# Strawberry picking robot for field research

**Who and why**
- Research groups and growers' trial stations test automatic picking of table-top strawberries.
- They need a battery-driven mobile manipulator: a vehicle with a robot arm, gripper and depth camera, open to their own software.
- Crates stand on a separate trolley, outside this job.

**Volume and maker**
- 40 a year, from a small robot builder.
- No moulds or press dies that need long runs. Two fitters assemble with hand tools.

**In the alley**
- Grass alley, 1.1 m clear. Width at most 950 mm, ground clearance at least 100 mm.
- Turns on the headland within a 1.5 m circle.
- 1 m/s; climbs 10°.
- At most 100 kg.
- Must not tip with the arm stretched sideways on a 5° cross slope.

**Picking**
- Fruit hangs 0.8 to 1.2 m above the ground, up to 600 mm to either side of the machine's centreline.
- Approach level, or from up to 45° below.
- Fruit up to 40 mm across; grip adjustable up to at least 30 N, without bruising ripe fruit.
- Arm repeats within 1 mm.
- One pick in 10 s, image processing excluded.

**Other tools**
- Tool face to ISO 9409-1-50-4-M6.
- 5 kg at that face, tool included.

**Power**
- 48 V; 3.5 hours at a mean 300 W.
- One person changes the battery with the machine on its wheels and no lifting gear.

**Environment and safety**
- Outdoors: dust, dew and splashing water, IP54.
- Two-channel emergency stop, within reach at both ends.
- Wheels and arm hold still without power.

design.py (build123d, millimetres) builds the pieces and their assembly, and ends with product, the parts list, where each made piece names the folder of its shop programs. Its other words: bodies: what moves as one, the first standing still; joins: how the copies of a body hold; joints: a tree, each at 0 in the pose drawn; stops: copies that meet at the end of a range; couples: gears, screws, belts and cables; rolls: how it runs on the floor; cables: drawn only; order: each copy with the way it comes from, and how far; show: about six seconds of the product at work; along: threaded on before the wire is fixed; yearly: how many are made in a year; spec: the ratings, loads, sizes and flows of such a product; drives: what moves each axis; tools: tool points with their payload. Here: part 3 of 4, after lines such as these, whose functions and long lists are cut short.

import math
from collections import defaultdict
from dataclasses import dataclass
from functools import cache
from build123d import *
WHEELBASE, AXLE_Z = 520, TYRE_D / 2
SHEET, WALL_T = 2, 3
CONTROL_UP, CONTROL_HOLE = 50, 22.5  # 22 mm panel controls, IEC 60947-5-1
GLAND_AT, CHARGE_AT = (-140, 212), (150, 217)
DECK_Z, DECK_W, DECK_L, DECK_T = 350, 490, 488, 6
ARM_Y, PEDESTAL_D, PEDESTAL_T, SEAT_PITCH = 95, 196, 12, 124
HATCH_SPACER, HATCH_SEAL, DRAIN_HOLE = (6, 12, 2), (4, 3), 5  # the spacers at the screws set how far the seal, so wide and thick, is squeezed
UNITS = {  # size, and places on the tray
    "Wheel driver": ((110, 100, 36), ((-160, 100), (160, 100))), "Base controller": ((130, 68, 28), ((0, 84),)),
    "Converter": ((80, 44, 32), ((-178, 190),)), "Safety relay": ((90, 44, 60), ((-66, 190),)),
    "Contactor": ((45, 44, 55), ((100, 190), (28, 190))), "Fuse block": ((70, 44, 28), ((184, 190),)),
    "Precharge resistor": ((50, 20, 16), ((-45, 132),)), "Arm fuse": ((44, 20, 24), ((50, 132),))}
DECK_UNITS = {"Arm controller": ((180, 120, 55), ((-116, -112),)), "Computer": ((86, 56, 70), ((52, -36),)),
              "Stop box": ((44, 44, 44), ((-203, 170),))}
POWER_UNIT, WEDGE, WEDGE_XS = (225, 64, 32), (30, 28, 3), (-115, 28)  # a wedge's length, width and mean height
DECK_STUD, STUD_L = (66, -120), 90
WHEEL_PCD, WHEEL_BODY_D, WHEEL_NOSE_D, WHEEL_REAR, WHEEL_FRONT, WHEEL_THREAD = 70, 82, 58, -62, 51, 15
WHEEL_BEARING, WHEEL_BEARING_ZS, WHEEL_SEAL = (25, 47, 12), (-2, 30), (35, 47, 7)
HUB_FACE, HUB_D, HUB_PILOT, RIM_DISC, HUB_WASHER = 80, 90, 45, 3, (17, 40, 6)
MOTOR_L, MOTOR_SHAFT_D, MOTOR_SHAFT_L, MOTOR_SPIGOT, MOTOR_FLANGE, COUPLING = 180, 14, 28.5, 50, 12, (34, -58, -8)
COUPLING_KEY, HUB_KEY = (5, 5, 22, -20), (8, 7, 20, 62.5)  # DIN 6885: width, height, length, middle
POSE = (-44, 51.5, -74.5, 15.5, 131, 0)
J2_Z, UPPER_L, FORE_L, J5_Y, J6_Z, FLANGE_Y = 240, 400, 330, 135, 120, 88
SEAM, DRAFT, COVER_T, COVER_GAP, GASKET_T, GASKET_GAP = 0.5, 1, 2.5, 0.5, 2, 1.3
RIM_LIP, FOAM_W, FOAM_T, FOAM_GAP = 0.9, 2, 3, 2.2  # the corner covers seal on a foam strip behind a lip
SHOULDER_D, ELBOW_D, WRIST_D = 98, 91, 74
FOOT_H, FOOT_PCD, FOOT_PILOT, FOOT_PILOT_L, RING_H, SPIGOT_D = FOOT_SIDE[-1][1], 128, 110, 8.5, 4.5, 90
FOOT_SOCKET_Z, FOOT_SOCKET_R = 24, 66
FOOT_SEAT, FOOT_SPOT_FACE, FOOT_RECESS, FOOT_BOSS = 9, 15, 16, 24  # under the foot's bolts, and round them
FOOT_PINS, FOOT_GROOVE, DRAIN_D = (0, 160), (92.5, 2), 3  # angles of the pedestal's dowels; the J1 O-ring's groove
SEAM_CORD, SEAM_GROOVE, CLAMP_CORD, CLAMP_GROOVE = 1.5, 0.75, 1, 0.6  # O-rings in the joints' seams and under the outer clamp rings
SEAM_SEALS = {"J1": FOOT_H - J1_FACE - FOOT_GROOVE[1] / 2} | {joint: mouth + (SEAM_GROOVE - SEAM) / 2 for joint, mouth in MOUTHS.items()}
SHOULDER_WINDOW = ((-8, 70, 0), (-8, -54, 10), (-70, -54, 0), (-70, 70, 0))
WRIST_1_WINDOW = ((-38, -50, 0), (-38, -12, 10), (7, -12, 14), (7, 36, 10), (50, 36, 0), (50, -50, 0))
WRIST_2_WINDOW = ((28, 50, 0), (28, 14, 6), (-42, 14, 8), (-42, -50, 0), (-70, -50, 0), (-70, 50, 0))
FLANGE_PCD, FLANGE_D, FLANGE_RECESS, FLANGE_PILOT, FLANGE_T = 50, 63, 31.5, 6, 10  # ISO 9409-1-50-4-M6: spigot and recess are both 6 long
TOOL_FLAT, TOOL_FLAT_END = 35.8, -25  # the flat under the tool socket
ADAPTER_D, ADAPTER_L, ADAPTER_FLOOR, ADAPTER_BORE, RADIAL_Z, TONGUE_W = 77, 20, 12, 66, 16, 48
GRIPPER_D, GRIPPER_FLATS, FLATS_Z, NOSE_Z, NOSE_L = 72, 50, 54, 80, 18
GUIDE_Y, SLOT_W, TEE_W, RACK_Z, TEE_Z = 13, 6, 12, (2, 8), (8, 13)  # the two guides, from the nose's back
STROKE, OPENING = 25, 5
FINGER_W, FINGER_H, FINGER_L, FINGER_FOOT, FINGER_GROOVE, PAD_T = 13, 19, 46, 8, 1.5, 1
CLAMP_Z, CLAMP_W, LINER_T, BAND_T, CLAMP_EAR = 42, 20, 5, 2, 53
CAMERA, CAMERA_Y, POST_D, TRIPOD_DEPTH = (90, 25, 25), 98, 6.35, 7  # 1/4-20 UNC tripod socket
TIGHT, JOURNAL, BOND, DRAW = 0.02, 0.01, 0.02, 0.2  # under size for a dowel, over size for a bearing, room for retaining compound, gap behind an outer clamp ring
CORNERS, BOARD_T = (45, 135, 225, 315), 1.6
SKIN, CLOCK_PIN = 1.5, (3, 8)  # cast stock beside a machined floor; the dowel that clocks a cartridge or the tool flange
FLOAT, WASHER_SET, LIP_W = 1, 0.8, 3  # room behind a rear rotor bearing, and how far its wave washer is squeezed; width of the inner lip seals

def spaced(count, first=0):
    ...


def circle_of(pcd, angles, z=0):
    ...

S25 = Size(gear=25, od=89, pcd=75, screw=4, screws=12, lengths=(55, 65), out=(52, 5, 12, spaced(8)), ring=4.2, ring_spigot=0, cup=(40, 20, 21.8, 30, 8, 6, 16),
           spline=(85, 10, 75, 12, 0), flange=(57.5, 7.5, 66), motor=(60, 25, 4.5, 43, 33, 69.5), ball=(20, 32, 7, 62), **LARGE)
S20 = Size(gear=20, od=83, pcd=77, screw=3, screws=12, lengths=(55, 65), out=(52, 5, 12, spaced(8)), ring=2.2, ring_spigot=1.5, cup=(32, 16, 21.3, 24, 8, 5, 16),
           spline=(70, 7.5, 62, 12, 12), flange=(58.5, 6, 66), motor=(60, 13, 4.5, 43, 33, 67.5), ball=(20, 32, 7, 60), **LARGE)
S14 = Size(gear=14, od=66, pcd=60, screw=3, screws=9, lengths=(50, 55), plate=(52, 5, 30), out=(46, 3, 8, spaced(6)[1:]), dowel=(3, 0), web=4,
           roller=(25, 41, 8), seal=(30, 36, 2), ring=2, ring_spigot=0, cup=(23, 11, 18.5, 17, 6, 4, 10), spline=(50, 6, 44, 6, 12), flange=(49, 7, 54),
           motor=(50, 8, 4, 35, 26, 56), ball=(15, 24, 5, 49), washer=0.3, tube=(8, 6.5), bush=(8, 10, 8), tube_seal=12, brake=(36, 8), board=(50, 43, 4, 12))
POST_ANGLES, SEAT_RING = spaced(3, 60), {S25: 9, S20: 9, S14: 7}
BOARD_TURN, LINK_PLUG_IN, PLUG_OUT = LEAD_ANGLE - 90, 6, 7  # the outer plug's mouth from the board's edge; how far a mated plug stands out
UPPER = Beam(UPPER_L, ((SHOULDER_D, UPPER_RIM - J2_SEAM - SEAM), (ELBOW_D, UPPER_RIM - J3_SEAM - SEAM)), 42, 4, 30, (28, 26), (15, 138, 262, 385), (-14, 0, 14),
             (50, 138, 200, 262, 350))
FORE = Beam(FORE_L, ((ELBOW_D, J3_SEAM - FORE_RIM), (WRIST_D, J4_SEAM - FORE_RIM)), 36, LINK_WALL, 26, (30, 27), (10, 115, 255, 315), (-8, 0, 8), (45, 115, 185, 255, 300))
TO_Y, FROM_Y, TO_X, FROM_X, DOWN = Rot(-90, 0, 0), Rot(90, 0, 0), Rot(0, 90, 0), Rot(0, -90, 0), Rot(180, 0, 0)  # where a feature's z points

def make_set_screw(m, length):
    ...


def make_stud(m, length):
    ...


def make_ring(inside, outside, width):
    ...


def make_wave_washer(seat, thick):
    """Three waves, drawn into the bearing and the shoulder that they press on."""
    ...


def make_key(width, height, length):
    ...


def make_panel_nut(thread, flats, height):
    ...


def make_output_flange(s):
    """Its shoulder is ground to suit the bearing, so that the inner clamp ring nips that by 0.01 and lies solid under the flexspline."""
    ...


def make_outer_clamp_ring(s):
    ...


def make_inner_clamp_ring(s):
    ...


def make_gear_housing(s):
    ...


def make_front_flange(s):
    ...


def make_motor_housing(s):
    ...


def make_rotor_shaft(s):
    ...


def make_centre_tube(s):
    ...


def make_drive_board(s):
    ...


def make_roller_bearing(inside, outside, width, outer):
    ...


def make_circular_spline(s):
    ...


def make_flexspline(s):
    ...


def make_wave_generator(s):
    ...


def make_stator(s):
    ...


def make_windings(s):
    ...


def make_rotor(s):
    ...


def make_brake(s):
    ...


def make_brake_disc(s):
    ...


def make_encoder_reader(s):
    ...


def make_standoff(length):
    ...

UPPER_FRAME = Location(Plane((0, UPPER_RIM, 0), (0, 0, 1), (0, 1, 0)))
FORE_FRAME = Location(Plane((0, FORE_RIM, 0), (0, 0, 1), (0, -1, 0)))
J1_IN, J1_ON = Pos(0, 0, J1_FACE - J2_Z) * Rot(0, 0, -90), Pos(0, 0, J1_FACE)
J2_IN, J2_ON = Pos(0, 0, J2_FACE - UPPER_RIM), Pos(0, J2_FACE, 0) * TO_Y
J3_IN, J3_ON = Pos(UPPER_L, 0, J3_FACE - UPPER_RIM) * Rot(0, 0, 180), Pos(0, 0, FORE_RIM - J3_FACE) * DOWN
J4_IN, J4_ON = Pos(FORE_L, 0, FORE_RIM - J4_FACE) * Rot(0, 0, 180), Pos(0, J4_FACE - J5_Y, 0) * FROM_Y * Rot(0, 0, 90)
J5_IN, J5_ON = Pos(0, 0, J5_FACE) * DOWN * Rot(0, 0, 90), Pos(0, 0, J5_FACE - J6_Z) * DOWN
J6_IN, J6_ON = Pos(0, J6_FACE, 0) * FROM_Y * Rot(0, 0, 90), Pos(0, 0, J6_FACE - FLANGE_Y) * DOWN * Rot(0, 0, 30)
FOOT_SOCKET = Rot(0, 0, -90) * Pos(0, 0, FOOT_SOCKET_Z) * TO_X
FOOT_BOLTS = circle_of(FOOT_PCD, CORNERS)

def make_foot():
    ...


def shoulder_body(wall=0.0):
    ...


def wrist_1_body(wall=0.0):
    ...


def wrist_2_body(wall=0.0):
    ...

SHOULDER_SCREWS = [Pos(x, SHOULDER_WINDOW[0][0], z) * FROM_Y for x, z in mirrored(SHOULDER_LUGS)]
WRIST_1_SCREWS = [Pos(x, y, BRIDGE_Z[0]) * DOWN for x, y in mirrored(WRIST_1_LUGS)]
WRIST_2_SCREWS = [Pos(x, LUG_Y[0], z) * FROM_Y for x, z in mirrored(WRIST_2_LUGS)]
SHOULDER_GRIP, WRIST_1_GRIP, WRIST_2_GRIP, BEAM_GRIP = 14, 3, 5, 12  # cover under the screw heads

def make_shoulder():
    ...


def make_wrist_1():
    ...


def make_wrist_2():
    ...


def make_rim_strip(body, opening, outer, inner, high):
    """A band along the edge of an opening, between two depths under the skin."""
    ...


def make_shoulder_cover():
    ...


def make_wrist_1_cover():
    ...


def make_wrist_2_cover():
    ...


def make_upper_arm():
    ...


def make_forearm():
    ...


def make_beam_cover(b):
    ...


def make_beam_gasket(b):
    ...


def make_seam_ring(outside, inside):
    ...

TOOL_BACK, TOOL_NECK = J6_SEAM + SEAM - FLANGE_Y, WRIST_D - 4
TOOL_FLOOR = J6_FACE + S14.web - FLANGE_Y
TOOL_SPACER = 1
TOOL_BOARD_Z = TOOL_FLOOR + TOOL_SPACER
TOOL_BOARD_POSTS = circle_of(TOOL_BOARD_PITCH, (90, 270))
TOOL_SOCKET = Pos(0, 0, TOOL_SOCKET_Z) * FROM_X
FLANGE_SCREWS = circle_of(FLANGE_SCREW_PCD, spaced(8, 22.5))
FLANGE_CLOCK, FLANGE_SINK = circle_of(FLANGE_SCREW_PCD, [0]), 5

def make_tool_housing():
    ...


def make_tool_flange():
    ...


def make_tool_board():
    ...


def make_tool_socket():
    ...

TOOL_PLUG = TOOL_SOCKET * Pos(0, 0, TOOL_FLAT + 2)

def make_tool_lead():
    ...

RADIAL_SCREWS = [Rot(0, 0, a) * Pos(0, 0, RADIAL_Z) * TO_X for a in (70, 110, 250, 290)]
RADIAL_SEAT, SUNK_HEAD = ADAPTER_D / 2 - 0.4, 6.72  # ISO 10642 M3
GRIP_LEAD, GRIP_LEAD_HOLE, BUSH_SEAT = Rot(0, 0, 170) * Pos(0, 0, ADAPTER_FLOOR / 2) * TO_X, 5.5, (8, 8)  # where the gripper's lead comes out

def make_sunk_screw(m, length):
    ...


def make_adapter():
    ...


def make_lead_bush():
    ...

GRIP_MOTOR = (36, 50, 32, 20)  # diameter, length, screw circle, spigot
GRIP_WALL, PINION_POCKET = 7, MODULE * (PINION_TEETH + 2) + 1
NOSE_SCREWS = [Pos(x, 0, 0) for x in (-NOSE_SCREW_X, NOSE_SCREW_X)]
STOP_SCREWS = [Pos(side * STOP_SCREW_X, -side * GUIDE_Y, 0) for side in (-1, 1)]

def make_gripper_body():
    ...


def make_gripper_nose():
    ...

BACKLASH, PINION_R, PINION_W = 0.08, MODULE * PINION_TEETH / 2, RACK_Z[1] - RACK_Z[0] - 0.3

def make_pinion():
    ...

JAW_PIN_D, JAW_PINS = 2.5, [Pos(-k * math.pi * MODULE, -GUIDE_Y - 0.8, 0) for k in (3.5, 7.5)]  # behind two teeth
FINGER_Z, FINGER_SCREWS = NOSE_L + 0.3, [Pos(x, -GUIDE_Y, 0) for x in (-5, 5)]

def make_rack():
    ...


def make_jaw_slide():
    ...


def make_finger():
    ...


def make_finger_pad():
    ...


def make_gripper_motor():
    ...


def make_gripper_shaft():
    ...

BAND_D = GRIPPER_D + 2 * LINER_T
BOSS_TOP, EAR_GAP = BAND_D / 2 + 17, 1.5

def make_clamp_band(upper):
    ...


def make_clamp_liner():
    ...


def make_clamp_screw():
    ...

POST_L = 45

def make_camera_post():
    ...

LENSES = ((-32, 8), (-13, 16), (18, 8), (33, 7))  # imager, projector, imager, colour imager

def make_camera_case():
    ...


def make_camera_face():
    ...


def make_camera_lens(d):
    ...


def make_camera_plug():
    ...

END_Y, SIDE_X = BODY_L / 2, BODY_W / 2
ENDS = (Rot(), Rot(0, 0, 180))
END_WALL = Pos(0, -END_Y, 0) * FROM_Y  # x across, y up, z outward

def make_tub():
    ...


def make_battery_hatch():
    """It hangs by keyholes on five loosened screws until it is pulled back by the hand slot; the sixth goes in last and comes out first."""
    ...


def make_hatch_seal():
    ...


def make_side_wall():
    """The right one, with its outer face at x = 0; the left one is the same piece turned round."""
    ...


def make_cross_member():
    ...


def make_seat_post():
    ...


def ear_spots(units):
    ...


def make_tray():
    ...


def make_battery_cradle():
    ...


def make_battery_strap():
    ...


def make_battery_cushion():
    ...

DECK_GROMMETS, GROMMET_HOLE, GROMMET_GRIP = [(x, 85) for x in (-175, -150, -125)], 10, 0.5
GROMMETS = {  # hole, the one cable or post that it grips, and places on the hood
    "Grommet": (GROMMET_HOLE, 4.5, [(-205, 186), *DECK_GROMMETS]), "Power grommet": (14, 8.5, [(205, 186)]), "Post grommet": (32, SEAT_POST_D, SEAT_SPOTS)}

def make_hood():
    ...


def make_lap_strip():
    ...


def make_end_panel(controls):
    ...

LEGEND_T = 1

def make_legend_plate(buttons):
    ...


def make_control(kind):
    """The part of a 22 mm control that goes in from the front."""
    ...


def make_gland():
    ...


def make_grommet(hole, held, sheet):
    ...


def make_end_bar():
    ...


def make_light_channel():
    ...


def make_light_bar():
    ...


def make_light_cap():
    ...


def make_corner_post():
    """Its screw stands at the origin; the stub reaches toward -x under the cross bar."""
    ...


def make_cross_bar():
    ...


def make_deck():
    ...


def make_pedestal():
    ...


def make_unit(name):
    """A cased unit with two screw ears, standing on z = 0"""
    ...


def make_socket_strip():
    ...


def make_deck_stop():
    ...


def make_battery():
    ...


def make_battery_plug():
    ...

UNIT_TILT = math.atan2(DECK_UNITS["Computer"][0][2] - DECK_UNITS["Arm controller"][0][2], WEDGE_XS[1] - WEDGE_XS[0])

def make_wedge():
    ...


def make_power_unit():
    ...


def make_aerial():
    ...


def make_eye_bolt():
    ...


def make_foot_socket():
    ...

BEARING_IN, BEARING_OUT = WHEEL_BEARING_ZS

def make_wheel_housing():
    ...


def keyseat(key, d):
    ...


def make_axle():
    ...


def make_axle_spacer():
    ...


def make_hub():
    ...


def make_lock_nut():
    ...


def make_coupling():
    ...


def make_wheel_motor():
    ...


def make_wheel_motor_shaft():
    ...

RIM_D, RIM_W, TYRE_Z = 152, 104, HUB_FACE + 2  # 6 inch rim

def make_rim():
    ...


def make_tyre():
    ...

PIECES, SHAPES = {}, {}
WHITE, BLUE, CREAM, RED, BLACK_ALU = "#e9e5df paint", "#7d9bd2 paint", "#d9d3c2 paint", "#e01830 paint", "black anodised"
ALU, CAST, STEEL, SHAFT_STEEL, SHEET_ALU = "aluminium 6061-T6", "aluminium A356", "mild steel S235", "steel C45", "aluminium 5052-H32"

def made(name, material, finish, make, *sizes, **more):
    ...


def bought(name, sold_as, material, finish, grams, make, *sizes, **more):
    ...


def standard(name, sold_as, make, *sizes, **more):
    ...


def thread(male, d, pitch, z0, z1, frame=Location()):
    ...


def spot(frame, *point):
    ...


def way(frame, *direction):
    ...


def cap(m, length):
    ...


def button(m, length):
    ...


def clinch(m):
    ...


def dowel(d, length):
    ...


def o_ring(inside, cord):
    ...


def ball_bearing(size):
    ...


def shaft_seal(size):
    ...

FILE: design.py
# A joint is rated at the lesser of its gear's rating and 70% of 100 times its motor's torque
RATINGS = {  # joint: rated and peak N m; gear: N m, grams of spline, cup and generator; motor: N m, W, A, grams of stack, windings and rotor; brake: N m, grams
    S25: ((87, 150), 87, (210, 84, 126), (1.25, 300, 4.6), (200, 70, 110), (1.5, 130)),
    S20: ((45, 80), 52, (130, 56, 84), (0.65, 200, 2.6), (103, 61, 58), (1.5, 130)),
    S14: ((10, 28), 10, (45, 18, 27), (0.25, 80, 1.6), (45, 36, 25), (0.4, 60))}


def family(s):
    return "small" if s is S14 else "large"

for s, (_, rated, gear_grams, (torque, watts, amps), motor_grams, (holding, brake_grams)) in RATINGS.items():
    n, kind = s.gear, family(s)
    made(f"Output flange size {n}", SHAFT_STEEL, "blackened steel", make_output_flange, s)
    made(f"Outer clamp ring size {n}", ALU, "aluminium", make_outer_clamp_ring, s)
    made(f"Inner clamp ring size {n}", SHAFT_STEEL, "blackened steel", make_inner_clamp_ring, s)
    made(f"Gear housing size {n}", ALU, "aluminium", make_gear_housing, s)
    made(f"Front flange size {n}", ALU, "aluminium", make_front_flange, s)
    made(f"Motor housing size {n}", ALU, "aluminium", make_motor_housing, s)
    made(f"Rotor shaft size {n}", SHAFT_STEEL, "blackened steel", make_rotor_shaft, s)
    made(f"Centre tube size {n}", "stainless steel 304", "stainless steel", make_centre_tube, s)
    made(f"Drive board {kind}", "FR4", "green", make_drive_board, s)
    sold = f"strain wave reducer, high-torque (CSG type) cup component set {n} with hollow wave generator, 100 to 1, {rated} N m"
    bought(f"Circular spline size {n}", sold, "cast iron", "grey steel", gear_grams[0], make_circular_spline, s)
    bought(f"Flexspline size {n}", sold, "alloy steel", "bright steel", gear_grams[1], make_flexspline, s)
    bought(f"Wave generator size {n}", sold, "bearing steel", "bright steel", gear_grams[2], make_wave_generator, s,
           threads=[thread(False, 3, 0.5, s.ball[0] / 2 - 1, s.ball[0] / 2 + 3.5, Pos(0, 0, s.shaft0 + 2.6) * TO_X)])
    sold = f"frameless brushless servo motor {s.motor[0]} x {s.motor[1]}, 48 V, {watts} W, {torque} N m at {amps} A"
    bought(f"Stator size {n}", sold, "laminated silicon steel", "steel", motor_grams[0], make_stator, s)
    bought(f"Windings size {n}", sold, "copper, potted", "copper", motor_grams[1], make_windings, s)
    bought(f"Rotor size {n}", sold, "steel ring with neodymium magnets", "nickel", motor_grams[2], make_rotor, s)
    sold = f"slim spring-applied brake {holding} N m, 24 V, {s.brake[0]} x {s.brake[1]}"
    bought(f"Brake size {n}", sold, "steel", "black steel", brake_grams - 15, make_brake, s)
    bought(f"Brake disc size {n}", sold, "steel", "grey steel", 15, make_brake_disc, s)
    sold = "crossed roller bearing {} x {} x {}, split outer ring, {} kN".format(*s.roller, 3.83 if s is S14 else 10.6)
    bought(f"Crossed roller outer ring {kind}", sold, "bearing steel", "ground steel", 29 if s is S14 else 93, make_roller_bearing, *s.roller, True)
    bought(f"Crossed roller inner ring {kind}", sold, "bearing steel", "ground steel", 21 if s is S14 else 67, make_roller_bearing, *s.roller, False)
    sold = f"dual magnetic encoder, {kind}: incremental on the motor, absolute 19 bit with two opposed heads on the output"
    bought(f"Motor encoder ring {kind}", sold, "steel with a magnet track", "dark grey plastic", 8, make_ring, s.ball[0] - 2, s.ball[0] + 12, 2.5)
    bought(f"Output encoder ring {kind}", sold, "steel with a magnet track", "dark grey plastic", 3, make_ring, s.tube[0] + 2 * BOND, s.tube[0] + 7, 2.5)
    bought(f"Encoder reader {kind}", sold, "FR4", "#1c3f8f plastic", 6, make_encoder_reader, s)
    bought(f"Tube bush {kind}", "wrapped composite bush {} x {} x {}".format(*s.bush), "mild steel strip with sintered bronze and PTFE lining", "tin-plated steel", 1.7 if s is S14 else 3.1,
           make_ring, s.bush[0] + BOND, *s.bush[1:])
    bought(f"Wave washer {kind}", f"bearing preload wave washer for a {s.ball[1]} mm bore, {s.washer} thick, {FLOAT + WASHER_SET} high when free", "spring steel", "blackened steel", 0.2 if s is S14 else 0.4,
           make_wave_washer, s.ball[1], s.washer, flexible=True)
    tall = s.brake[1] + 2
    bought(f"Standoff {kind}", f"hexagon standoff M2.5 x {tall}, male and female", "brass", "nickel", 1.5, make_standoff, tall,
           threads=[thread(True, 2.5, 0.45, 0, -6), thread(False, 2.5, 0.45, tall, tall - 7)])

for name, make in (("Foot", make_foot), ("Shoulder", make_shoulder), ("Upper arm", make_upper_arm), ("Forearm", make_forearm), ("Wrist 1 housing", make_wrist_1), ("Wrist 2 housing", make_wrist_2)):
    made(name, CAST, WHITE, make)
made("Shoulder cover", "PA12", BLUE, make_shoulder_cover)
made("Wrist 1 cover", "PA12", BLUE, make_wrist_1_cover)
made("Wrist 2 cover", "PA12", BLUE, make_wrist_2_cover)
for name, body, opening, grams in (("Shoulder", shoulder_body, SHOULDER_WINDOW, 0.4), ("Wrist 1", wrist_1_body, WRIST_1_WINDOW, 0.3), ("Wrist 2", wrist_2_body, WRIST_2_WINDOW, 0.3)):
    bought(f"{name} gasket", f"self-adhesive closed-cell foam strip {FOAM_W} x {FOAM_T}, EPDM, cut to length", "foam", "grey rubber", grams, make_rim_strip, body, opening, RIM_LIP + 0.05, RIM_LIP + 0.05 + FOAM_W, FOAM_T)
for name, beam in (("Upper arm", UPPER), ("Forearm", FORE)):
    made(f"{name} cover", "PA12", BLUE, make_beam_cover, beam)
    made(f"{name} gasket", "foam", "grey rubber", make_beam_gasket, beam)  # closed-cell EPDM
made("Base ring", "PA12", BLUE, make_seam_ring, SHOULDER_D, SPIGOT_D)
made("Wrist ring", "PA12", BLUE, make_seam_ring, WRIST_D, TOOL_NECK)
made("Tool housing", ALU, WHITE, make_tool_housing)
made("Tool flange", "aluminium 7075-T6", "aluminium", make_tool_flange)
made("Tool board", "FR4", "green", make_tool_board)
made("Gripper adapter", ALU, BLACK_ALU, make_adapter)
made("Gripper body", ALU, BLACK_ALU, make_gripper_body)
made("Gripper nose", ALU, BLACK_ALU, make_gripper_nose)
made("Pinion", SHAFT_STEEL, "blackened steel", make_pinion)
made("Rack", SHAFT_STEEL, "blackened steel", make_rack)
made("Jaw slide", SHAFT_STEEL, "blackened steel", make_jaw_slide)
made("Finger", "PA12", "black plastic", make_finger)
made("Finger pad", "rubber NBR", "black rubber", make_finger_pad)
sold = "brushless servo gear motor 36 mm, 24 V, 12 W, planetary 51 to 1, 1.2 N m, 0.8 A peak, with encoder and RS-485 driver"
bought("Gripper motor", sold, "steel", "grey steel", 150, make_gripper_motor, threads=[thread(False, 3, 0.5, 0, -7, p) for p in circle_of(GRIP_MOTOR[2], CORNERS)])
bought("Gripper motor shaft", sold, "steel", "bright steel", 5.5, make_gripper_shaft)
bought("Lead bush", "strain relief sleeve for a 4.5 mm lead in an 8 mm hole", "rubber EPDM", "black rubber", 0.7, make_lead_bush)
bought("Board spacer", "nylon spacer 2.2 x 4.5 x 1", "PA6", "white plastic", 0.02, make_ring, 2.2, 4.5, TOOL_SPACER)
bought("Tool socket", "M8 panel socket, 8 pins, 24 V 2 A", "brass", "nickel", 6, make_tool_socket, threads=[thread(True, 8, 0.5, 0, -5), thread(True, 8, 1, 2, 8)])
bought("Tool lead", "adapter lead, angled M8 plug to M12 coupling, 8 pins, 24 V 2 A", "TPU", "black plastic", 32, make_tool_lead, threads=[thread(False, 8, 1, 0, 6)])
sold = "two-screw pipe clamp 70 to 75 mm with rubber liner and boss"
bought("Clamp upper band", sold, "steel", "zinc steel", 62, make_clamp_band, True,
       threads=[thread(False, POST_D, 1.27, BOSS_TOP, BAND_D / 2 + 4, TO_Y), *(thread(False, 6, 1, EAR_GAP, EAR_GAP + BAND_T, Pos(x, 0, 0) * TO_Y) for x in (-CLAMP_EAR, CLAMP_EAR))])
bought("Clamp lower band", sold, "steel", "zinc steel", 48, make_clamp_band, False)
bought("Clamp liner", sold, "rubber EPDM", "black rubber", 18, make_clamp_liner)
standard("Clamp screw", "ISO7045 M6x35", make_clamp_screw, finish="zinc steel")
bought("Camera post", f"threaded stud 1/4-20 x {POST_L}, grade 8.8, with thread lock", "steel", "zinc steel", 9, make_camera_post, threads=[thread(True, POST_D, 1.27, 0, POST_L)])
bought("Camera jam nut", "thin nut 1/4-20", "steel", "zinc steel", 2.4, make_panel_nut, POST_D, 11.1, 4, threads=[thread(False, POST_D, 1.27, 0, 4)])
sold = "stereo depth camera 90 x 25 x 25, USB 3, 5 V 3.5 W, with screw-locked lead"
bought("Camera case", sold, "aluminium", "#d4d6d6 paint", 62, make_camera_case, threads=[thread(False, POST_D, 1.27, CAMERA[1] / 2, CAMERA[1] / 2 - TRIPOD_DEPTH, Pos(0, 0, -4) * FROM_Y)])
bought("Camera face", sold, "glass", "black plastic", 8, make_camera_face)
for name, d in (("Camera imager", 8), ("Camera projector", 16), ("Camera colour imager", 7)):
    bought(name, sold, "glass", "#4a5560 plastic", round(d * d / 500, 2), make_camera_lens, d)
bought("Camera plug", sold, "TPU", "black plastic", 10, make_camera_plug)

made("Tub", STEEL, CREAM, make_tub)
made("Side wall", "structural steel S355", CREAM, make_side_wall)
made("Cross member", STEEL, CREAM, make_cross_member)
made("Seat post", STEEL, CREAM, make_seat_post)
made("Tray", STEEL, CREAM, make_tray)
made("Battery hatch", SHEET_ALU, CREAM, make_battery_hatch)
made("Battery cradle", SHEET_ALU, CREAM, make_battery_cradle)
made("Battery strap", SHEET_ALU, "aluminium", make_battery_strap)
made("Battery cushion", "foam", "black rubber", make_battery_cushion)
bought("Hatch seal", "self-adhesive closed-cell foam strip {} x {}, EPDM, cut to length".format(*HATCH_SEAL), "foam", "grey rubber", 2.3, make_hatch_seal)
bought("Hatch spacer", "steel shim ring {} x {} x {}".format(*HATCH_SPACER), "steel", "zinc steel", 1.3, make_ring, *HATCH_SPACER)
bought("Drain plug", f"rubber plug for a {DRAIN_HOLE} mm hole, {SHEET} mm panel", "rubber EPDM", "black rubber", 0.3, make_grommet, DRAIN_HOLE, GROMMET_GRIP, SHEET)  # a grommet without a bore
made("Hood", SHEET_ALU, RED, make_hood)
made("Lap strip", SHEET_ALU, "aluminium", make_lap_strip)
made("Control panel", SHEET_ALU, RED, make_end_panel, True)
made("End panel", SHEET_ALU, RED, make_end_panel, False)
made("Single legend plate", "acrylic", "#e4dde0 plastic", make_legend_plate, 1)
made("Triple legend plate", "acrylic", "#e4dde0 plastic", make_legend_plate, 3)
made("End bar", "aluminium 6063-T6", BLACK_ALU, make_end_bar)
made("Light channel", "aluminium 6063-T6", BLACK_ALU, make_light_channel)
made("Corner post", ALU, "aluminium", make_corner_post)
made("Cross bar", "aluminium 6063-T6", BLACK_ALU, make_cross_bar)
made("Deck", ALU, "#e6e6e8 paint", make_deck)
made("Pedestal", ALU, BLACK_ALU, make_pedestal)
made("Power unit wedge", "PA12", "black plastic", make_wedge)
made("Wheel housing", ALU, "aluminium", make_wheel_housing)
made("Axle", SHAFT_STEEL, "zinc steel", make_axle)
made("Axle spacer", STEEL, "steel", make_axle_spacer)
made("Hub", SHAFT_STEEL, "zinc steel", make_hub)
sold = "ATV wheel: knobby tyre 145/70-6 on a four-bolt steel rim"
bought("Tyre", sold, "rubber NR", "black rubber", 2000, make_tyre)
bought("Rim", sold, "steel", "black paint", 900, make_rim)
sold = "brushless servo gear motor 60 mm, 48 V, 250 W, planetary 40 to 1, 25 N m, with encoder and holding brake 1.3 N m"
bought("Wheel motor", sold, "steel", "black paint", 2350, make_wheel_motor, threads=[thread(False, 5, 0.8, 0, -MOTOR_FLANGE, p) for p in circle_of(WHEEL_PCD, CORNERS)])
bought("Wheel motor shaft", sold, "steel", "bright steel", 60, make_wheel_motor_shaft)
bought("Coupling", "rigid sleeve coupling 34 x 50, keyed bore 14, 90 N m", "steel", "grey steel", 285, make_coupling)
for name, key in (("Coupling key", COUPLING_KEY), ("Hub key", HUB_KEY)):
    bought(name, "parallel key DIN 6885 A {} x {} x {}".format(*key), "steel", "bright steel", round(math.prod(key[:3]) * 0.0072, 1), make_key, *key[:3])
bought("Hub washer", "heavy washer DIN 7349, {} x {} x {}".format(*HUB_WASHER), "steel", "zinc steel", 48, make_ring, *HUB_WASHER)
standard("Hub nut", "ISO7040 M16", make_lock_nut)
bought("Battery", "lithium iron phosphate battery 48 V 25 Ah, 1200 Wh, with management board, protection, thermistor and a touch-safe socket", "ABS", "#26446e plastic", 10500, make_battery)
bought("Battery plug", "angled battery plug, two poles of 50 A and two signal pins, keyed, touch-safe", "PA6", "black plastic", 45, make_battery_plug)
for name, sold, finish, grams in (
        ("Wheel driver", "dual brushless servo driver 48 V, 2 x 15 A, CAN, with brake outputs, braking chopper and two-channel safe torque off", "black paint", 450),
        ("Base controller", "vehicle controller 24 V 6 W, CAN and Ethernet, with inertial sensor", "aluminium", 300),
        ("Converter", "DC-DC converter 48 V to 24 V, 10 A", "aluminium", 280), ("Safety relay", "two-channel safety relay 24 V with manual reset, feedback loop and timed outputs", "yellow plastic", 200),
        ("Contactor", "two-pole DC contactor 48 V 80 A, 24 V coil, with mirror contact", "black plastic", 250), ("Fuse block", "fuse block with negative bus, 40 A main fuse and three 10 A branch fuses, 58 V", "black plastic", 110),
        ("Precharge resistor", "aluminium-clad resistor 10 ohm, 50 W", "aluminium", 35), ("Arm fuse", "two-pole terminal block with a 10 A time-lag fuse, 58 V", "black plastic", 30),
        ("Arm controller", "arm controller 48 V, CAN and Ethernet, with braking shunt and two-channel stop input", "#b4b6b8 paint", 1300), ("Computer", "fanless vision computer 19 V 40 W", "black paint", 600),
        ("Stop box", "emergency stop station, 2 NC", "#d8c840 plastic", 70)):
    bought(name, sold, "aluminium" if "plastic" not in finish else "PC", finish, grams, make_unit, name)
bought("Controller socket", PIECES["Arm controller"]["bought"], "PA6", "black plastic", 2, make_socket_strip)
bought("Deck stop button", PIECES["Stop box"]["bought"], "PC", "red plastic", 30, make_deck_stop)
bought("Power unit", "DC-DC power unit 48 V to 19 V, 120 W", "PC", "#2c2c30 plastic", 650, make_power_unit)
PANEL_THREAD = [thread(True, 22, 1, 0, -14)]
for name, sold, kind, finish in (("Emergency stop button", "emergency stop button 22 mm, twist release, 2 NC", "stop", "#e0303a plastic"), ("Reset button", "push button 22 mm, 1 NO, blue", "button", "#3050c0 plastic"),
                                 ("Start button", "push button 22 mm, 1 NO, pink", "button", "#c02860 plastic"), ("Key switch", "key isolator switch 22 mm, 2 NO", "key", "black plastic"),
                                 ("Service socket", "Ethernet panel socket 22 mm with cap", "socket", "black plastic"), ("Charging socket", "charging socket 22 mm, 48 V 10 A, with cap", "socket", "black plastic")):
    bought(name, sold, "PA6", finish, 45, make_control, kind, threads=PANEL_THREAD)
bought("Stop label", "yellow ring for a 22 mm emergency stop", "PC", "#f0b428 plastic", 3, make_ring, CONTROL_HOLE, 56, LEGEND_T)
bought("Control nut", "panel nut M22 x 1", "PA6", "black plastic", 2, make_panel_nut, 22, 25, 4, threads=[thread(False, 22, 1, 0, 4)])
standard("Gland", "GLAND M12", make_gland, finish="black plastic")
bought("Gland nut", "lock nut M12 x 1.5 for a gland", "PA6", "black plastic", 1, make_panel_nut, 12, 17, 5, threads=[thread(False, 12, 1.5, 0, 5)])
for name, (hole, held, _), sheet in (*((*item, SHEET) for item in GROMMETS.items()), ("Deck grommet", GROMMETS["Grommet"], DECK_T)):
    bought(name, f"rubber grommet for a {hole} mm hole, bore {held - GROMMET_GRIP:g}, {sheet} mm panel", "rubber EPDM", "black rubber", round(hole * (sheet + 4) / 60, 1), make_grommet, hole, held, sheet)
bought("Light bar", "sealed silicone LED strip 24 V 5 W, green", "silicone", "#50e0a0 plastic", 130, make_light_bar)
bought("Light bar cap", "end cap for a silicone LED strip", "silicone", "black rubber", 1.4, make_light_cap)
bought("Aerial", "folding WLAN aerial on a bulkhead socket", "TPU", "black plastic", 22, make_aerial, threads=[thread(True, 6.35, 0.7, 0, -8)])
bought("Aerial nut", "nut 1/4-36 for a bulkhead socket", "brass", "nickel", 0.4, make_panel_nut, 6.35, 8, 2, threads=[thread(False, 6.35, 0.7, 0, 2)])
bought("Eye bolt", "small eye bolt M6 x 9", "stainless steel 304", "stainless steel", 18, make_eye_bolt, threads=[thread(True, 6, 1, 0, -9)])
standard("Deck stud", f"ROD M6x{STUD_L}", make_stud, 6, STUD_L, finish="zinc steel")
standard("Deck stud nut", "ISO4035 M6", make_panel_nut, 6, 10, 3.2, finish="zinc steel")
bought("Foot socket", "M12 power and bus socket with its plug, 48 V 16 A", "brass", "nickel", 25, make_foot_socket, threads=[thread(True, 12, 1, 0, -7)])

# ---------------------------------------------------------------- where the copies go, and in what order
PLACES, BODIES, JOINS, JOINTS, COUPLES, DRIVES = defaultdict(list), defaultdict(list, base=[]), [], [], [], []
WORLD = Location()
UP, UNDER = (0, 0, 1), (0, 0, -1)


def fit(name, body, *places):
    copies = [f"{name}-{len(PLACES[name]) + k + 1}" for k in range(len(places))]
    PLACES[name] += places
    BODIES[body] += copies
    return copies


def on(frame, spots, z=0, turn=Rot()):
    return [frame * (p if isinstance(p, Location) else Pos(*p)) * Pos(0, 0, z) * turn for p in spots]


def put(copies, frame=None, side=UP, travel=150, *further):
    if frame is None:
        return {"put": copies}
    moves = [[round(v * far, 3) for v in way(frame, *toward)] for toward, far in ((side, travel), *further)]
    return {"put": copies, "path": moves} if further else {"put": copies, "from": way(frame, *side), "travel": travel}


def group(name, steps, *how):
    return [{"group": name, "steps": steps}, put([f"@{name}"], *how)]


def drive_in(name, body, places, travel=60):
    """Screws go in along their own axes; those that point one way are one step."""
    steps = defaultdict(list)
    for copy, place in zip(fit(name, body, *places), places):
        steps[tuple(way(place, *UP))].append(copy)
    return [{"put": copies, "from": list(side), "travel": travel} for side, copies in steps.items()]


def join(first, second, how):
    JOINS.extend([a, b, how] for a in first for b in second)


def with_nuts(sheet, *nuts):
    """Presses clinch nuts, given as a thread and its places, into a sheet."""
    steps = [step for m, places in nuts for step in drive_in(clinch(m), "base", places, 10)]
    join([nut for step in steps for nut in step["put"]], sheet, "press")
    return [put(sheet), *steps]


def hinge(name, parent, child, frame, axis=UP, **more):
    JOINTS.append({"name": name, "type": "hinge", "on": parent, "moves": child, "at": spot(frame, 0, 0, 0), "axis": way(frame, *axis), **more})


FOOT_AT = Pos(0, ARM_Y, DECK_Z + PEDESTAL_T)
SHOULDER_AT = FOOT_AT * Pos(0, 0, J2_Z) * Rot(0, 0, POSE[0])
J2_AT = SHOULDER_AT * Rot(0, POSE[1], 0)
J3_AT = J2_AT * Pos(0, 0, UPPER_L) * Rot(0, POSE[2], 0)
WRIST_1_AT = J3_AT * Pos(0, J5_Y, FORE_L) * Rot(0, POSE[3], 0)
WRIST_2_AT = WRIST_1_AT * Pos(0, 0, J6_Z) * Rot(0, 0, POSE[4])
TOOL_AT = WRIST_2_AT * Rot(0, POSE[5], 0) * Pos(0, FLANGE_Y, 0) * TO_Y * Rot(0, 0, 180)
UPPER_AT, FORE_AT = J2_AT * UPPER_FRAME, J3_AT * FORE_FRAME
AXES = {  # size; body and frame of the housing, and of the driven link; the joint's parent and child, its axis and range
    "J1": (S25, "shoulder", SHOULDER_AT * J1_IN, "base", FOOT_AT * J1_ON, ("base", "shoulder"), UP, 360),
    "J2": (S25, "upper arm", UPPER_AT * J2_IN, "shoulder", SHOULDER_AT * J2_ON, ("shoulder", "upper arm"), UP, 180),
    "J3": (S20, "upper arm", UPPER_AT * J3_IN, "forearm", FORE_AT * J3_ON, ("upper arm", "forearm"), UP, 160),
    "J4": (S14, "forearm", FORE_AT * J4_IN, "wrist 1", WRIST_1_AT * J4_ON, ("forearm", "wrist 1"), UNDER, 360),
    "J5": (S14, "wrist 1", WRIST_1_AT * J5_IN, "wrist 2", WRIST_2_AT * J5_ON, ("wrist 1", "wrist 2"), UNDER, 360),
    "J6": (S14, "wrist 2", WRIST_2_AT * J6_IN, "tool", TOOL_AT * J6_ON, ("wrist 2", "tool"), UNDER, 360)}
RATIO, JOINT_SPEED = 100, 100  # the ranges are those of the bare arm; the controller also keeps it off the base and within the slack of the camera's lead


def cartridge(joint):
    """Builds a joint on the bench, slides it into its link and screws it down."""
    s, link, fixed, driven, turning, (parent, child), axis, reach = AXES[joint]
    n, kind, spin, drawn = s.gear, family(s), f"{joint} rotor", POSE[int(joint[1]) - 1]
    held = lambda name, z=0: fit(name, link, fixed * Pos(0, 0, z))
    spun = lambda name, z=0: fit(name, spin, fixed * Pos(0, 0, z))
    out = lambda name, z=0: fit(name, driven, turning * Pos(0, 0, z))
    front, rear = (fixed, UNDER, 160), (fixed, UP, 160)
    outer, inner = ball_bearing(s.ball[:3])
    housing, flange, shaft, output = held(f"Motor housing size {n}"), held(f"Front flange size {n}"), spun(f"Rotor shaft size {n}"), out(f"Output flange size {n}")
    stator, rotor, generator, cup = held(f"Stator size {n}"), spun(f"Rotor size {n}"), spun(f"Wave generator size {n}"), out(f"Flexspline size {n}")
    rings = [(held(outer, z), spun(inner, z)) for z in (s.ball[3], s.rear0)]
    clamp, seal, clock = held(f"Outer clamp ring size {n}"), held(shaft_seal(s.seal), s.clamp0), fit(dowel(*CLOCK_PIN), link, *on(fixed, s.clock, s.seat - CLOCK_PIN[1] / 2))
    shaft_lip = fit(shaft_seal((s.ball[0], s.ball[0] + 6, LIP_W)), link, fixed * Pos(0, 0, s.ball[3] - 1) * DOWN)  # all three lips face the gear's grease
    tube_lip = fit(shaft_seal((s.tube[0], s.tube_seal, LIP_W)), spin, fixed * Pos(0, 0, s.hub0 + LIP_W) * DOWN)
    bush = spun(f"Tube bush {kind}", s.magnet0 + 2.5 - s.bush[2])
    tube, pin = out(f"Centre tube size {n}"), fit(dowel(s.dowel[0], s.web + s.plate[1] - 1 - (s is not S14)), driven, *on(turning, circle_of(s.out[0], [s.dowel[1]]), 0.5 - s.web))
    magnets = spun(f"Motor encoder ring {kind}", s.magnet0), out(f"Output encoder ring {kind}", s.reader0)
    posts = circle_of(s.board[1], POST_ANGLES)
    for pair in ((rings[0][1] + rings[1][1] + generator + bush, shaft), (flange + clock, housing), (seal, clamp), (shaft_lip, flange), (tube_lip, generator), (pin, output)):
        join(*pair, "press")
    for pair in ((rings[0][0], flange), (stator, housing), (rotor, shaft), (tube, output), (magnets[0], shaft), (magnets[1], tube)):
        join(*pair, "glue")
    hinge(joint, parent, child, fixed, axis, range=[-reach - drawn, reach - drawn])
    hinge(spin, link, spin, fixed, axis)
    COUPLES.append({"follows": spin, "drive": joint, "ratio": -RATIO if link == parent else RATIO, "between": generator + cup, "unit": True})
    DRIVES.append({"joint": joint, "by": stator + rotor, "rated": RATINGS[s][0][0], "peak": RATINGS[s][0][1], "speed": JOINT_SPEED, "brake": True})
    motor = [put(housing), put(clock, *rear), put(held(f"Wave washer {kind}", s.rear0 + s.ball[2]), *front), put(stator + held(f"Windings size {n}"), *front),
             *group(f"{joint} shaft", [put(shaft), put(bush, *rear), put(sum(rings[1], []), *rear), put(rotor, *front)], *front),
             *group(f"{joint} front flange", [put(flange), put(sum(rings[0], []), *rear)], *front),  # a stepped sleeve presses flange and inner ring together, through the seal's empty seat
             put(shaft_lip, *front), put(generator, *front), put(tube_lip, *front),
             *drive_in(standard("Set screw M3x4 with thread lock", "ISO4026 M3x4", make_set_screw, 3, 4), spin, [fixed * Pos(s.flat + 4, 0, s.shaft0 + 2.6) * TO_X]),
             put(held(f"Brake size {n}") + spun(f"Brake disc size {n}"), *rear), *drive_in(f"Standoff {kind}", link, on(fixed, posts, s.wall1 + 2)), put(magnets[0], *rear)]
    steps = [put(held(f"Gear housing size {n}")), put(held(f"Crossed roller outer ring {kind}", s.roller0) + out(f"Crossed roller inner ring {kind}", s.roller0), *front),
             put(held(o_ring(s.roller[1], CLAMP_CORD), s.gear0 + (CLAMP_GROOVE - DRAW) / 2), *front),
             *group(f"{joint} clamp ring", [put(clamp), put(seal, *front)], *front), *group(f"{joint} output", [put(output), put(pin, *front), put(tube, *rear)], *front),
             put(out(f"Inner clamp ring size {n}"), *rear), put(cup, *rear),
             *drive_in(cap(s.cup[5], s.cup[6]), driven, on(turning, circle_of(s.cup[3], spaced(s.cup[4])), s.cup0 + s.boss_t), 120), put(held(f"Circular spline size {n}"), *rear),
             *([] if s.shared else drive_in(cap(3, s.spline[4]), link, on(fixed, circle_of(s.spline[2], spaced(s.spline[3], 15)), s.spline1), 100)),
             *group(f"{joint} motor", motor, *rear), *drive_in(cap(s.screw, s.lengths[0]), link, on(fixed, circle_of(s.pcd, s.closing), s.clamp0, DOWN), 80),
             put(magnets[1], *rear), put(held(f"Encoder reader {kind}", s.reader0), *rear), put(fit(f"Drive board {kind}", link, fixed * Pos(0, 0, s.board0) * Rot(0, 0, BOARD_TURN)), *rear),
             *drive_in(cap(2.5, 12), link, on(fixed, posts, s.board0 + BOARD_T))]
    return [*group(f"{joint} cartridge", steps, *front), *drive_in(cap(s.screw, s.lengths[1]), link, on(fixed, circle_of(s.pcd, s.mounting), s.clamp0, DOWN), 90),
            put(held(o_ring(s.barrel, SEAM_CORD), SEAM_SEALS[joint]), *front)]  # greased


def driven_link(joint, copies, travel=130):
    """Sets a link on a joint's output flange and screws it there from inside."""
    s, _, _, driven, turning = AXES[joint][:5]
    return [put(copies, turning, UNDER, 60), *drive_in(cap(*s.out[1:3]), driven, on(turning, circle_of(s.out[0], s.out[3]), -s.web, DOWN), travel)]


def cover(name, frame, screws, grip, m, length, side=None):
    body, places = name.lower(), on(frame, screws, grip)
    toward, gasket = (frame, side) if side else (places[0], UP), fit(f"{name} gasket", body, frame)
    join(gasket, [f"{name}-1" if name in PIECES else f"{name} housing-1"], "glue")
    return [put(gasket, *toward, 70), put(fit(f"{name} cover", body, frame), *toward, 70), *drive_in(cap(m, length), body, places)]


def arm_steps():
    shoulder, foot, housing = fit("Shoulder", "shoulder", SHOULDER_AT), fit("Foot", "base", FOOT_AT), fit("Tool housing", "tool", TOOL_AT)
    rings = fit("Base ring", "shoulder", SHOULDER_AT * Pos(0, 0, FOOT_H + SEAM - J2_Z)), fit("Wrist ring", "tool", TOOL_AT * Pos(0, 0, TOOL_BACK))
    join(rings[0], shoulder, "glue")
    join(rings[1], housing, "glue")
    base, (near, far) = FOOT_AT * Pos(0, 0, -PEDESTAL_T), circle_of(FOOT_PCD, FOOT_PINS, -DECK_T)
    pedestal, pins = fit("Pedestal", "base", base), fit(dowel(6, 24), "base", base * near) + fit(dowel(6, 14), "base", base * far)
    clock = fit(dowel(*CLOCK_PIN), "tool", *on(TOOL_AT, FLANGE_CLOCK, -FLANGE_T - CLOCK_PIN[1] / 2))
    join(pins, pedestal, "press")
    join(clock, housing, "press")
    return [put(fit("Upper arm", "upper arm", UPPER_AT)), *cartridge("J2"), *cartridge("J3"), *driven_link("J2", shoulder), put(rings[0], SHOULDER_AT, UNDER, 40), *cartridge("J1"),
            *driven_link("J1", foot), *drive_in("Foot socket", "base", [FOOT_AT * FOOT_SOCKET * Pos(0, 0, FOOT_SOCKET_R - 2)]),
            *group("pedestal", [put(pedestal), put(pins, base, UNDER, 30)], base, UNDER, 40),
            *(put(fit(cap(8, 20), "base", place), place, UP, 50, ((1, 0, 0), 250)) for place in on(FOOT_AT, FOOT_BOLTS, FOOT_SEAT)),
            *driven_link("J3", fit("Forearm", "forearm", FORE_AT)), *cartridge("J4"), *driven_link("J4", fit("Wrist 1 housing", "wrist 1", WRIST_1_AT)), *cartridge("J5"),
            *driven_link("J5", fit("Wrist 2 housing", "wrist 2", WRIST_2_AT)), *cartridge("J6"),
            {"group": "tool housing", "steps": [put(housing), put(rings[1], TOOL_AT, UNDER, 20), put(clock, TOOL_AT, UP, 20)]}, *driven_link("J6", ["@tool housing"], 40),
            *drive_in("Tool socket", "tool", [TOOL_AT * TOOL_SOCKET * Pos(0, 0, TOOL_FLAT)]),
            put(fit("Board spacer", "tool", *on(TOOL_AT, TOOL_BOARD_POSTS, TOOL_FLOOR)), TOOL_AT, UP, 30),
            put(fit("Tool board", "tool", TOOL_AT * Pos(0, 0, TOOL_BOARD_Z)), TOOL_AT, UP, 30), *drive_in(cap(2, 6), "tool", on(TOOL_AT, TOOL_BOARD_POSTS, TOOL_BOARD_Z + BOARD_T)),
            put(fit("Tool flange", "tool", TOOL_AT), TOOL_AT, UP, 30), *drive_in(cap(2.5, 12), "tool", on(TOOL_AT, FLANGE_SCREWS, -FLANGE_SINK)),
            *cover("Shoulder", SHOULDER_AT, SHOULDER_SCREWS, SHOULDER_GRIP, 3, 20), *cover("Upper arm", UPPER_AT, UPPER.screw_spots(), BEAM_GRIP, 3, 20),
            *cover("Forearm", FORE_AT, FORE.screw_spots(), BEAM_GRIP, 3, 20), *cover("Wrist 1", WRIST_1_AT, WRIST_1_SCREWS, WRIST_1_GRIP, 2.5, 8, (0, 1, -1)),
            *cover("Wrist 2", WRIST_2_AT, WRIST_2_SCREWS, WRIST_2_GRIP, 2.5, 12)]

NOSE_AT, CLAMP_AT = TOOL_AT * Pos(0, 0, NOSE_Z), TOOL_AT * Pos(0, 0, CLAMP_Z)
CAMERA_AT = CLAMP_AT * Pos(0, CAMERA_Y, 4)
CAMERA_PLUG_AT = CAMERA_AT * Pos(3 - CAMERA[0] / 2, 0, -6.5) * FROM_X
STOPS = []


def tool_steps():
    ahead, travel = (TOOL_AT, UP, 90), math.degrees(1 / PINION_R)
    motor_at, turn = NOSE_AT * Pos(0, 0, -GRIP_WALL), Rot(0, 0, OPENING * travel - 90)
    body, motor, shaft = fit("Gripper body", "tool", TOOL_AT), fit("Gripper motor", "tool", motor_at), fit("Gripper motor shaft", "pinion", motor_at * turn)
    pinion, nose = fit("Pinion", "pinion", NOSE_AT * Pos(0, 0, RACK_Z[0] + 0.15) * turn), [put(fit("Gripper nose", "tool", NOSE_AT))]
    stop_screws, fingers, pads = drive_in(cap(2.5, 6), "tool", on(NOSE_AT, STOP_SCREWS, RACK_Z[0])), [], []
    hinge("grip", "tool", "pinion", NOSE_AT, UP, range=[-OPENING * travel, (STROKE - OPENING) * travel])
    DRIVES.append({"joint": "grip", "by": motor + shaft, "rated": 1.2, "peak": 2, "speed": 200, "brake": False})
    for jaw, angle, stop in (("right jaw", 0, 1), ("left jaw", 180, 0)):
        at = NOSE_AT * Rot(0, 0, angle) * Pos(OPENING, 0, 0)
        rack, slide, pins = fit("Rack", jaw, at), fit("Jaw slide", jaw, at), fit(dowel(JAW_PIN_D, 10), jaw, *on(at, JAW_PINS, RACK_Z[0] + 1))
        finger, pad = fit("Finger", jaw, at * Pos(0, 0, FINGER_Z)), fit("Finger pad", jaw, at * Pos(0, 0, FINGER_Z + FINGER_L - 13) * TO_X)
        join(pins, slide, "press")
        join(pins, rack, "glue")  # retaining compound
        join(pad, finger, "glue")
        nose += group(f"{jaw} rack", [put(slide), put(pins, at, UNDER, 30), put(rack, at, UNDER, 30)], at, (1, 0, 0), 80)
        fingers += [*group(jaw, [put(finger), put(pad, at, (-1, 0, 0), 20)], *ahead), *drive_in(cap(3, 12), jaw, on(at, FINGER_SCREWS, FINGER_Z + FINGER_FOOT))]
        pads += pad
        JOINTS.append({"name": jaw, "type": "slide", "on": "tool", "moves": jaw, "at": spot(at, 0, 0, 0), "axis": way(at, 1, 0, 0), "range": [-OPENING, STROKE - OPENING]})
        COUPLES.append({"follows": jaw, "drive": "grip", "ratio": 1 / travel, "between": rack + pinion})
        STOPS.append({"joint": jaw, "at": STROKE - OPENING, "between": [rack[0], stop_screws[0]["put"][stop]]})
    STOPS.extend({"joint": jaw, "at": -OPENING, "between": pads} for jaw in ("right jaw", "left jaw"))
    gripper = [put(body), put(motor + shaft, TOOL_AT, UNDER, 90), *drive_in(cap(3, 8), "tool", on(NOSE_AT, circle_of(GRIP_MOTOR[2], CORNERS), -3.4)), put(pinion, *ahead),
               *group("nose", nose, *ahead), *drive_in(cap(4, 20), "tool", on(NOSE_AT, NOSE_SCREWS, NOSE_L - 5)), *stop_screws, *fingers]
    pin, halves = fit(dowel(6, 14), "tool", *on(TOOL_AT, circle_of(FLANGE_PCD, [90]), -FLANGE_PILOT)), (CLAMP_AT, CLAMP_AT * Rot(0, 0, 180))
    join(pin, ["Gripper adapter-1"], "press")
    liners = fit("Clamp liner", "tool", *halves)
    join(liners, body, "clamp")
    face = CAMERA_AT * Pos(0, 0, CAMERA[2] / 2 - 2)
    camera = fit("Camera case", "tool", CAMERA_AT) + fit("Camera face", "tool", face) + fit("Camera plug", "tool", CAMERA_PLUG_AT)
    for name, (x, _) in zip(("imager", "projector", "imager", "colour imager"), LENSES):
        camera += fit(f"Camera {name}", "tool", face * Pos(x, 0, 0))
    join(camera[1:2], camera[:1] + camera[3:], "glue")  # by the camera's maker
    above, bush = (CLAMP_AT, (0, 1, 0), 70), fit("Lead bush", "tool", TOOL_AT * GRIP_LEAD * Pos(0, 0, ADAPTER_D / 2))
    join(bush, ["Gripper adapter-1"], "press")  # rubber, pushed in by hand
    return [*group("adapter", [put(fit("Gripper adapter", "tool", TOOL_AT)), put(pin, TOOL_AT, UNDER, 30)], *ahead), *drive_in(cap(6, 12), "tool", on(TOOL_AT, circle_of(FLANGE_PCD, CORNERS), 5)),
            put(bush, TOOL_AT * GRIP_LEAD, UP, 20), *group("gripper", gripper, *ahead), *drive_in(standard("Countersunk screw M3x10 with thread lock", "ISO10642 M3x10", make_sunk_screw, 3, 10, finish="zinc steel"), "tool", on(TOOL_AT, RADIAL_SCREWS, RADIAL_SEAT), 30),
            put(fit("Clamp upper band", "tool", halves[0]) + liners[:1], *above), put(fit("Clamp lower band", "tool", halves[1]) + liners[1:], CLAMP_AT, (0, -1, 0), 50),
            *drive_in("Clamp screw", "tool", [CLAMP_AT * Pos(x, -EAR_GAP - BAND_T, 0) * FROM_Y for x in (-CLAMP_EAR, CLAMP_EAR)], 45),
            put(fit("Camera post", "tool", CLAMP_AT * Pos(0, CAMERA_Y - CAMERA[1] / 2 + TRIPOD_DEPTH - POST_L, 0) * TO_Y), *above),
            put(fit("Camera jam nut", "tool", CLAMP_AT * Pos(0, BOSS_TOP, 0) * TO_Y), *above), put(camera, *above),  # the camera is screwed home on the stud; the nut locks its aim
            *drive_in("Tool lead", "tool", [TOOL_AT * TOOL_PLUG], 30)]


WHEELS = {f"{end} {side} wheel": Pos(x * SIDE_X, y * WHEELBASE / 2, AXLE_Z) * (TO_X if x > 0 else FROM_X) for side, x in (("left", -1), ("right", 1)) for end, y in (("rear", -1), ("front", 1))}
CHARGE_SOCKET_AT = ENDS[1] * END_WALL * Pos(-CHARGE_AT[0], CHARGE_AT[1], 0)
ROLLS = []


def wheel_steps(wheel):
    """The axle in its housing goes in from inside the tub, then the gear motor; hub and wheel go on from outside."""
    at = WHEELS[wheel]
    held = lambda name, z=0: fit(name, "base", at * Pos(0, 0, z))
    spun = lambda name, z=0: fit(name, wheel, at * Pos(0, 0, z))
    inside, outside, ring = (at, UNDER, 150), (at, UP, 150), circle_of(WHEEL_PCD, CORNERS)
    outer, inner = ball_bearing(WHEEL_BEARING)
    housing, axle, seal = held("Wheel housing"), spun("Axle"), held(shaft_seal(WHEEL_SEAL), WHEEL_FRONT - WHEEL_SEAL[2] - 0.5)
    rings = [(held(outer, z), spun(inner, z)) for z in WHEEL_BEARING_ZS]
    keys = fit("Coupling key", wheel, at * keyseat(COUPLING_KEY, MOTOR_SHAFT_D)), fit("Hub key", wheel, at * keyseat(HUB_KEY, WHEEL_BEARING[0]))
    motor, shaft, tyre = held("Wheel motor", WHEEL_REAR), spun("Wheel motor shaft", WHEEL_REAR), spun("Tyre", TYRE_Z)
    join(rings[0][0] + rings[1][0], housing, "glue")
    hub, washer = spun("Hub"), spun("Hub washer", HUB_FACE - 2)
    join(washer, hub, "glue")  # bedded on flange sealant, it shuts the keyway
    join(seal, housing, "press")
    join(rings[0][1] + rings[1][1], axle, "press")
    hinge(wheel, "base", wheel, at, UNDER if at.position.X > 0 else UP)
    DRIVES.append({"joint": wheel, "by": motor + shaft, "rated": 25, "peak": 45, "speed": 360, "brake": True})
    ROLLS.append([wheel, *tyre])
    lift = ((0, -math.copysign(1, at.position.Y), 0), 15), (UP, 250)
    inward = way(at, *UNDER)
    unit = [put(housing), put(sum(rings[0], []), *inside), put(spun("Axle spacer", BEARING_IN + WHEEL_BEARING[2]), *outside), put(sum(rings[1], []), *outside), put(seal, *outside),
            *group(f"{wheel} axle", [put(axle), put(keys[0], at, (1, 0, 0), 20), put(spun("Coupling"), *inside)], *inside)]
    return ([*group(f"{wheel} bearing", unit, WORLD, inward, 135, *lift), *drive_in(cap(6, 16), "base", on(at, circle_of(WHEEL_PCD, spaced(4))), 110)],
            [put(motor + shaft, WORLD, inward, MOTOR_SHAFT_L + 2, *lift), *drive_in(cap(5, 70), "base", on(at, ring), 170)],
            [put(keys[1], at, (1, 0, 0), 20), put(hub, *outside), put(washer, *outside), put(spun("Hub nut", HUB_FACE - 2 + HUB_WASHER[2]), *outside),
             put(tyre + spun("Rim"), *outside), *drive_in(cap(8, 14), wheel, on(at, ring, HUB_FACE + RIM_DISC), 90)])


def units(table, z):
    under_members = (((0, -1, 0), 260), (UP, 150)) * (table is UNITS)
    return [*(put(fit(name, "base", *on(WORLD, spots, z)), WORLD, UP, 45 if under_members else 100, *under_members) for name, (_, spots) in table.items()),
            *drive_in(button(4, 8), "base", on(WORLD, ear_spots(table), z + 2), 200)]


def through_panel(name, nut, frame, thickness):
    return [put(fit(name, "base", frame), frame, UP, 60), put(fit(nut, "base", frame * Pos(0, 0, -thickness) * DOWN), frame, UNDER, 38)]


WEDGES_AT = [Pos(x, y, DECK_Z + DECK_UNITS[name][0][2]) for name, x, y in zip(("Arm controller", "Computer"), WEDGE_XS, (-69, -44))]


def power_unit_place():
    """It lies askew, with one end on the controller and the other on the computer."""
    x, _, z = WEDGES_AT[0].position
    return Pos(x, -52, z + WEDGE[2]) * Rot(0, -math.degrees(UNIT_TILT), 0) * Pos(POWER_UNIT[0] / 2 - 20, 0, 0)
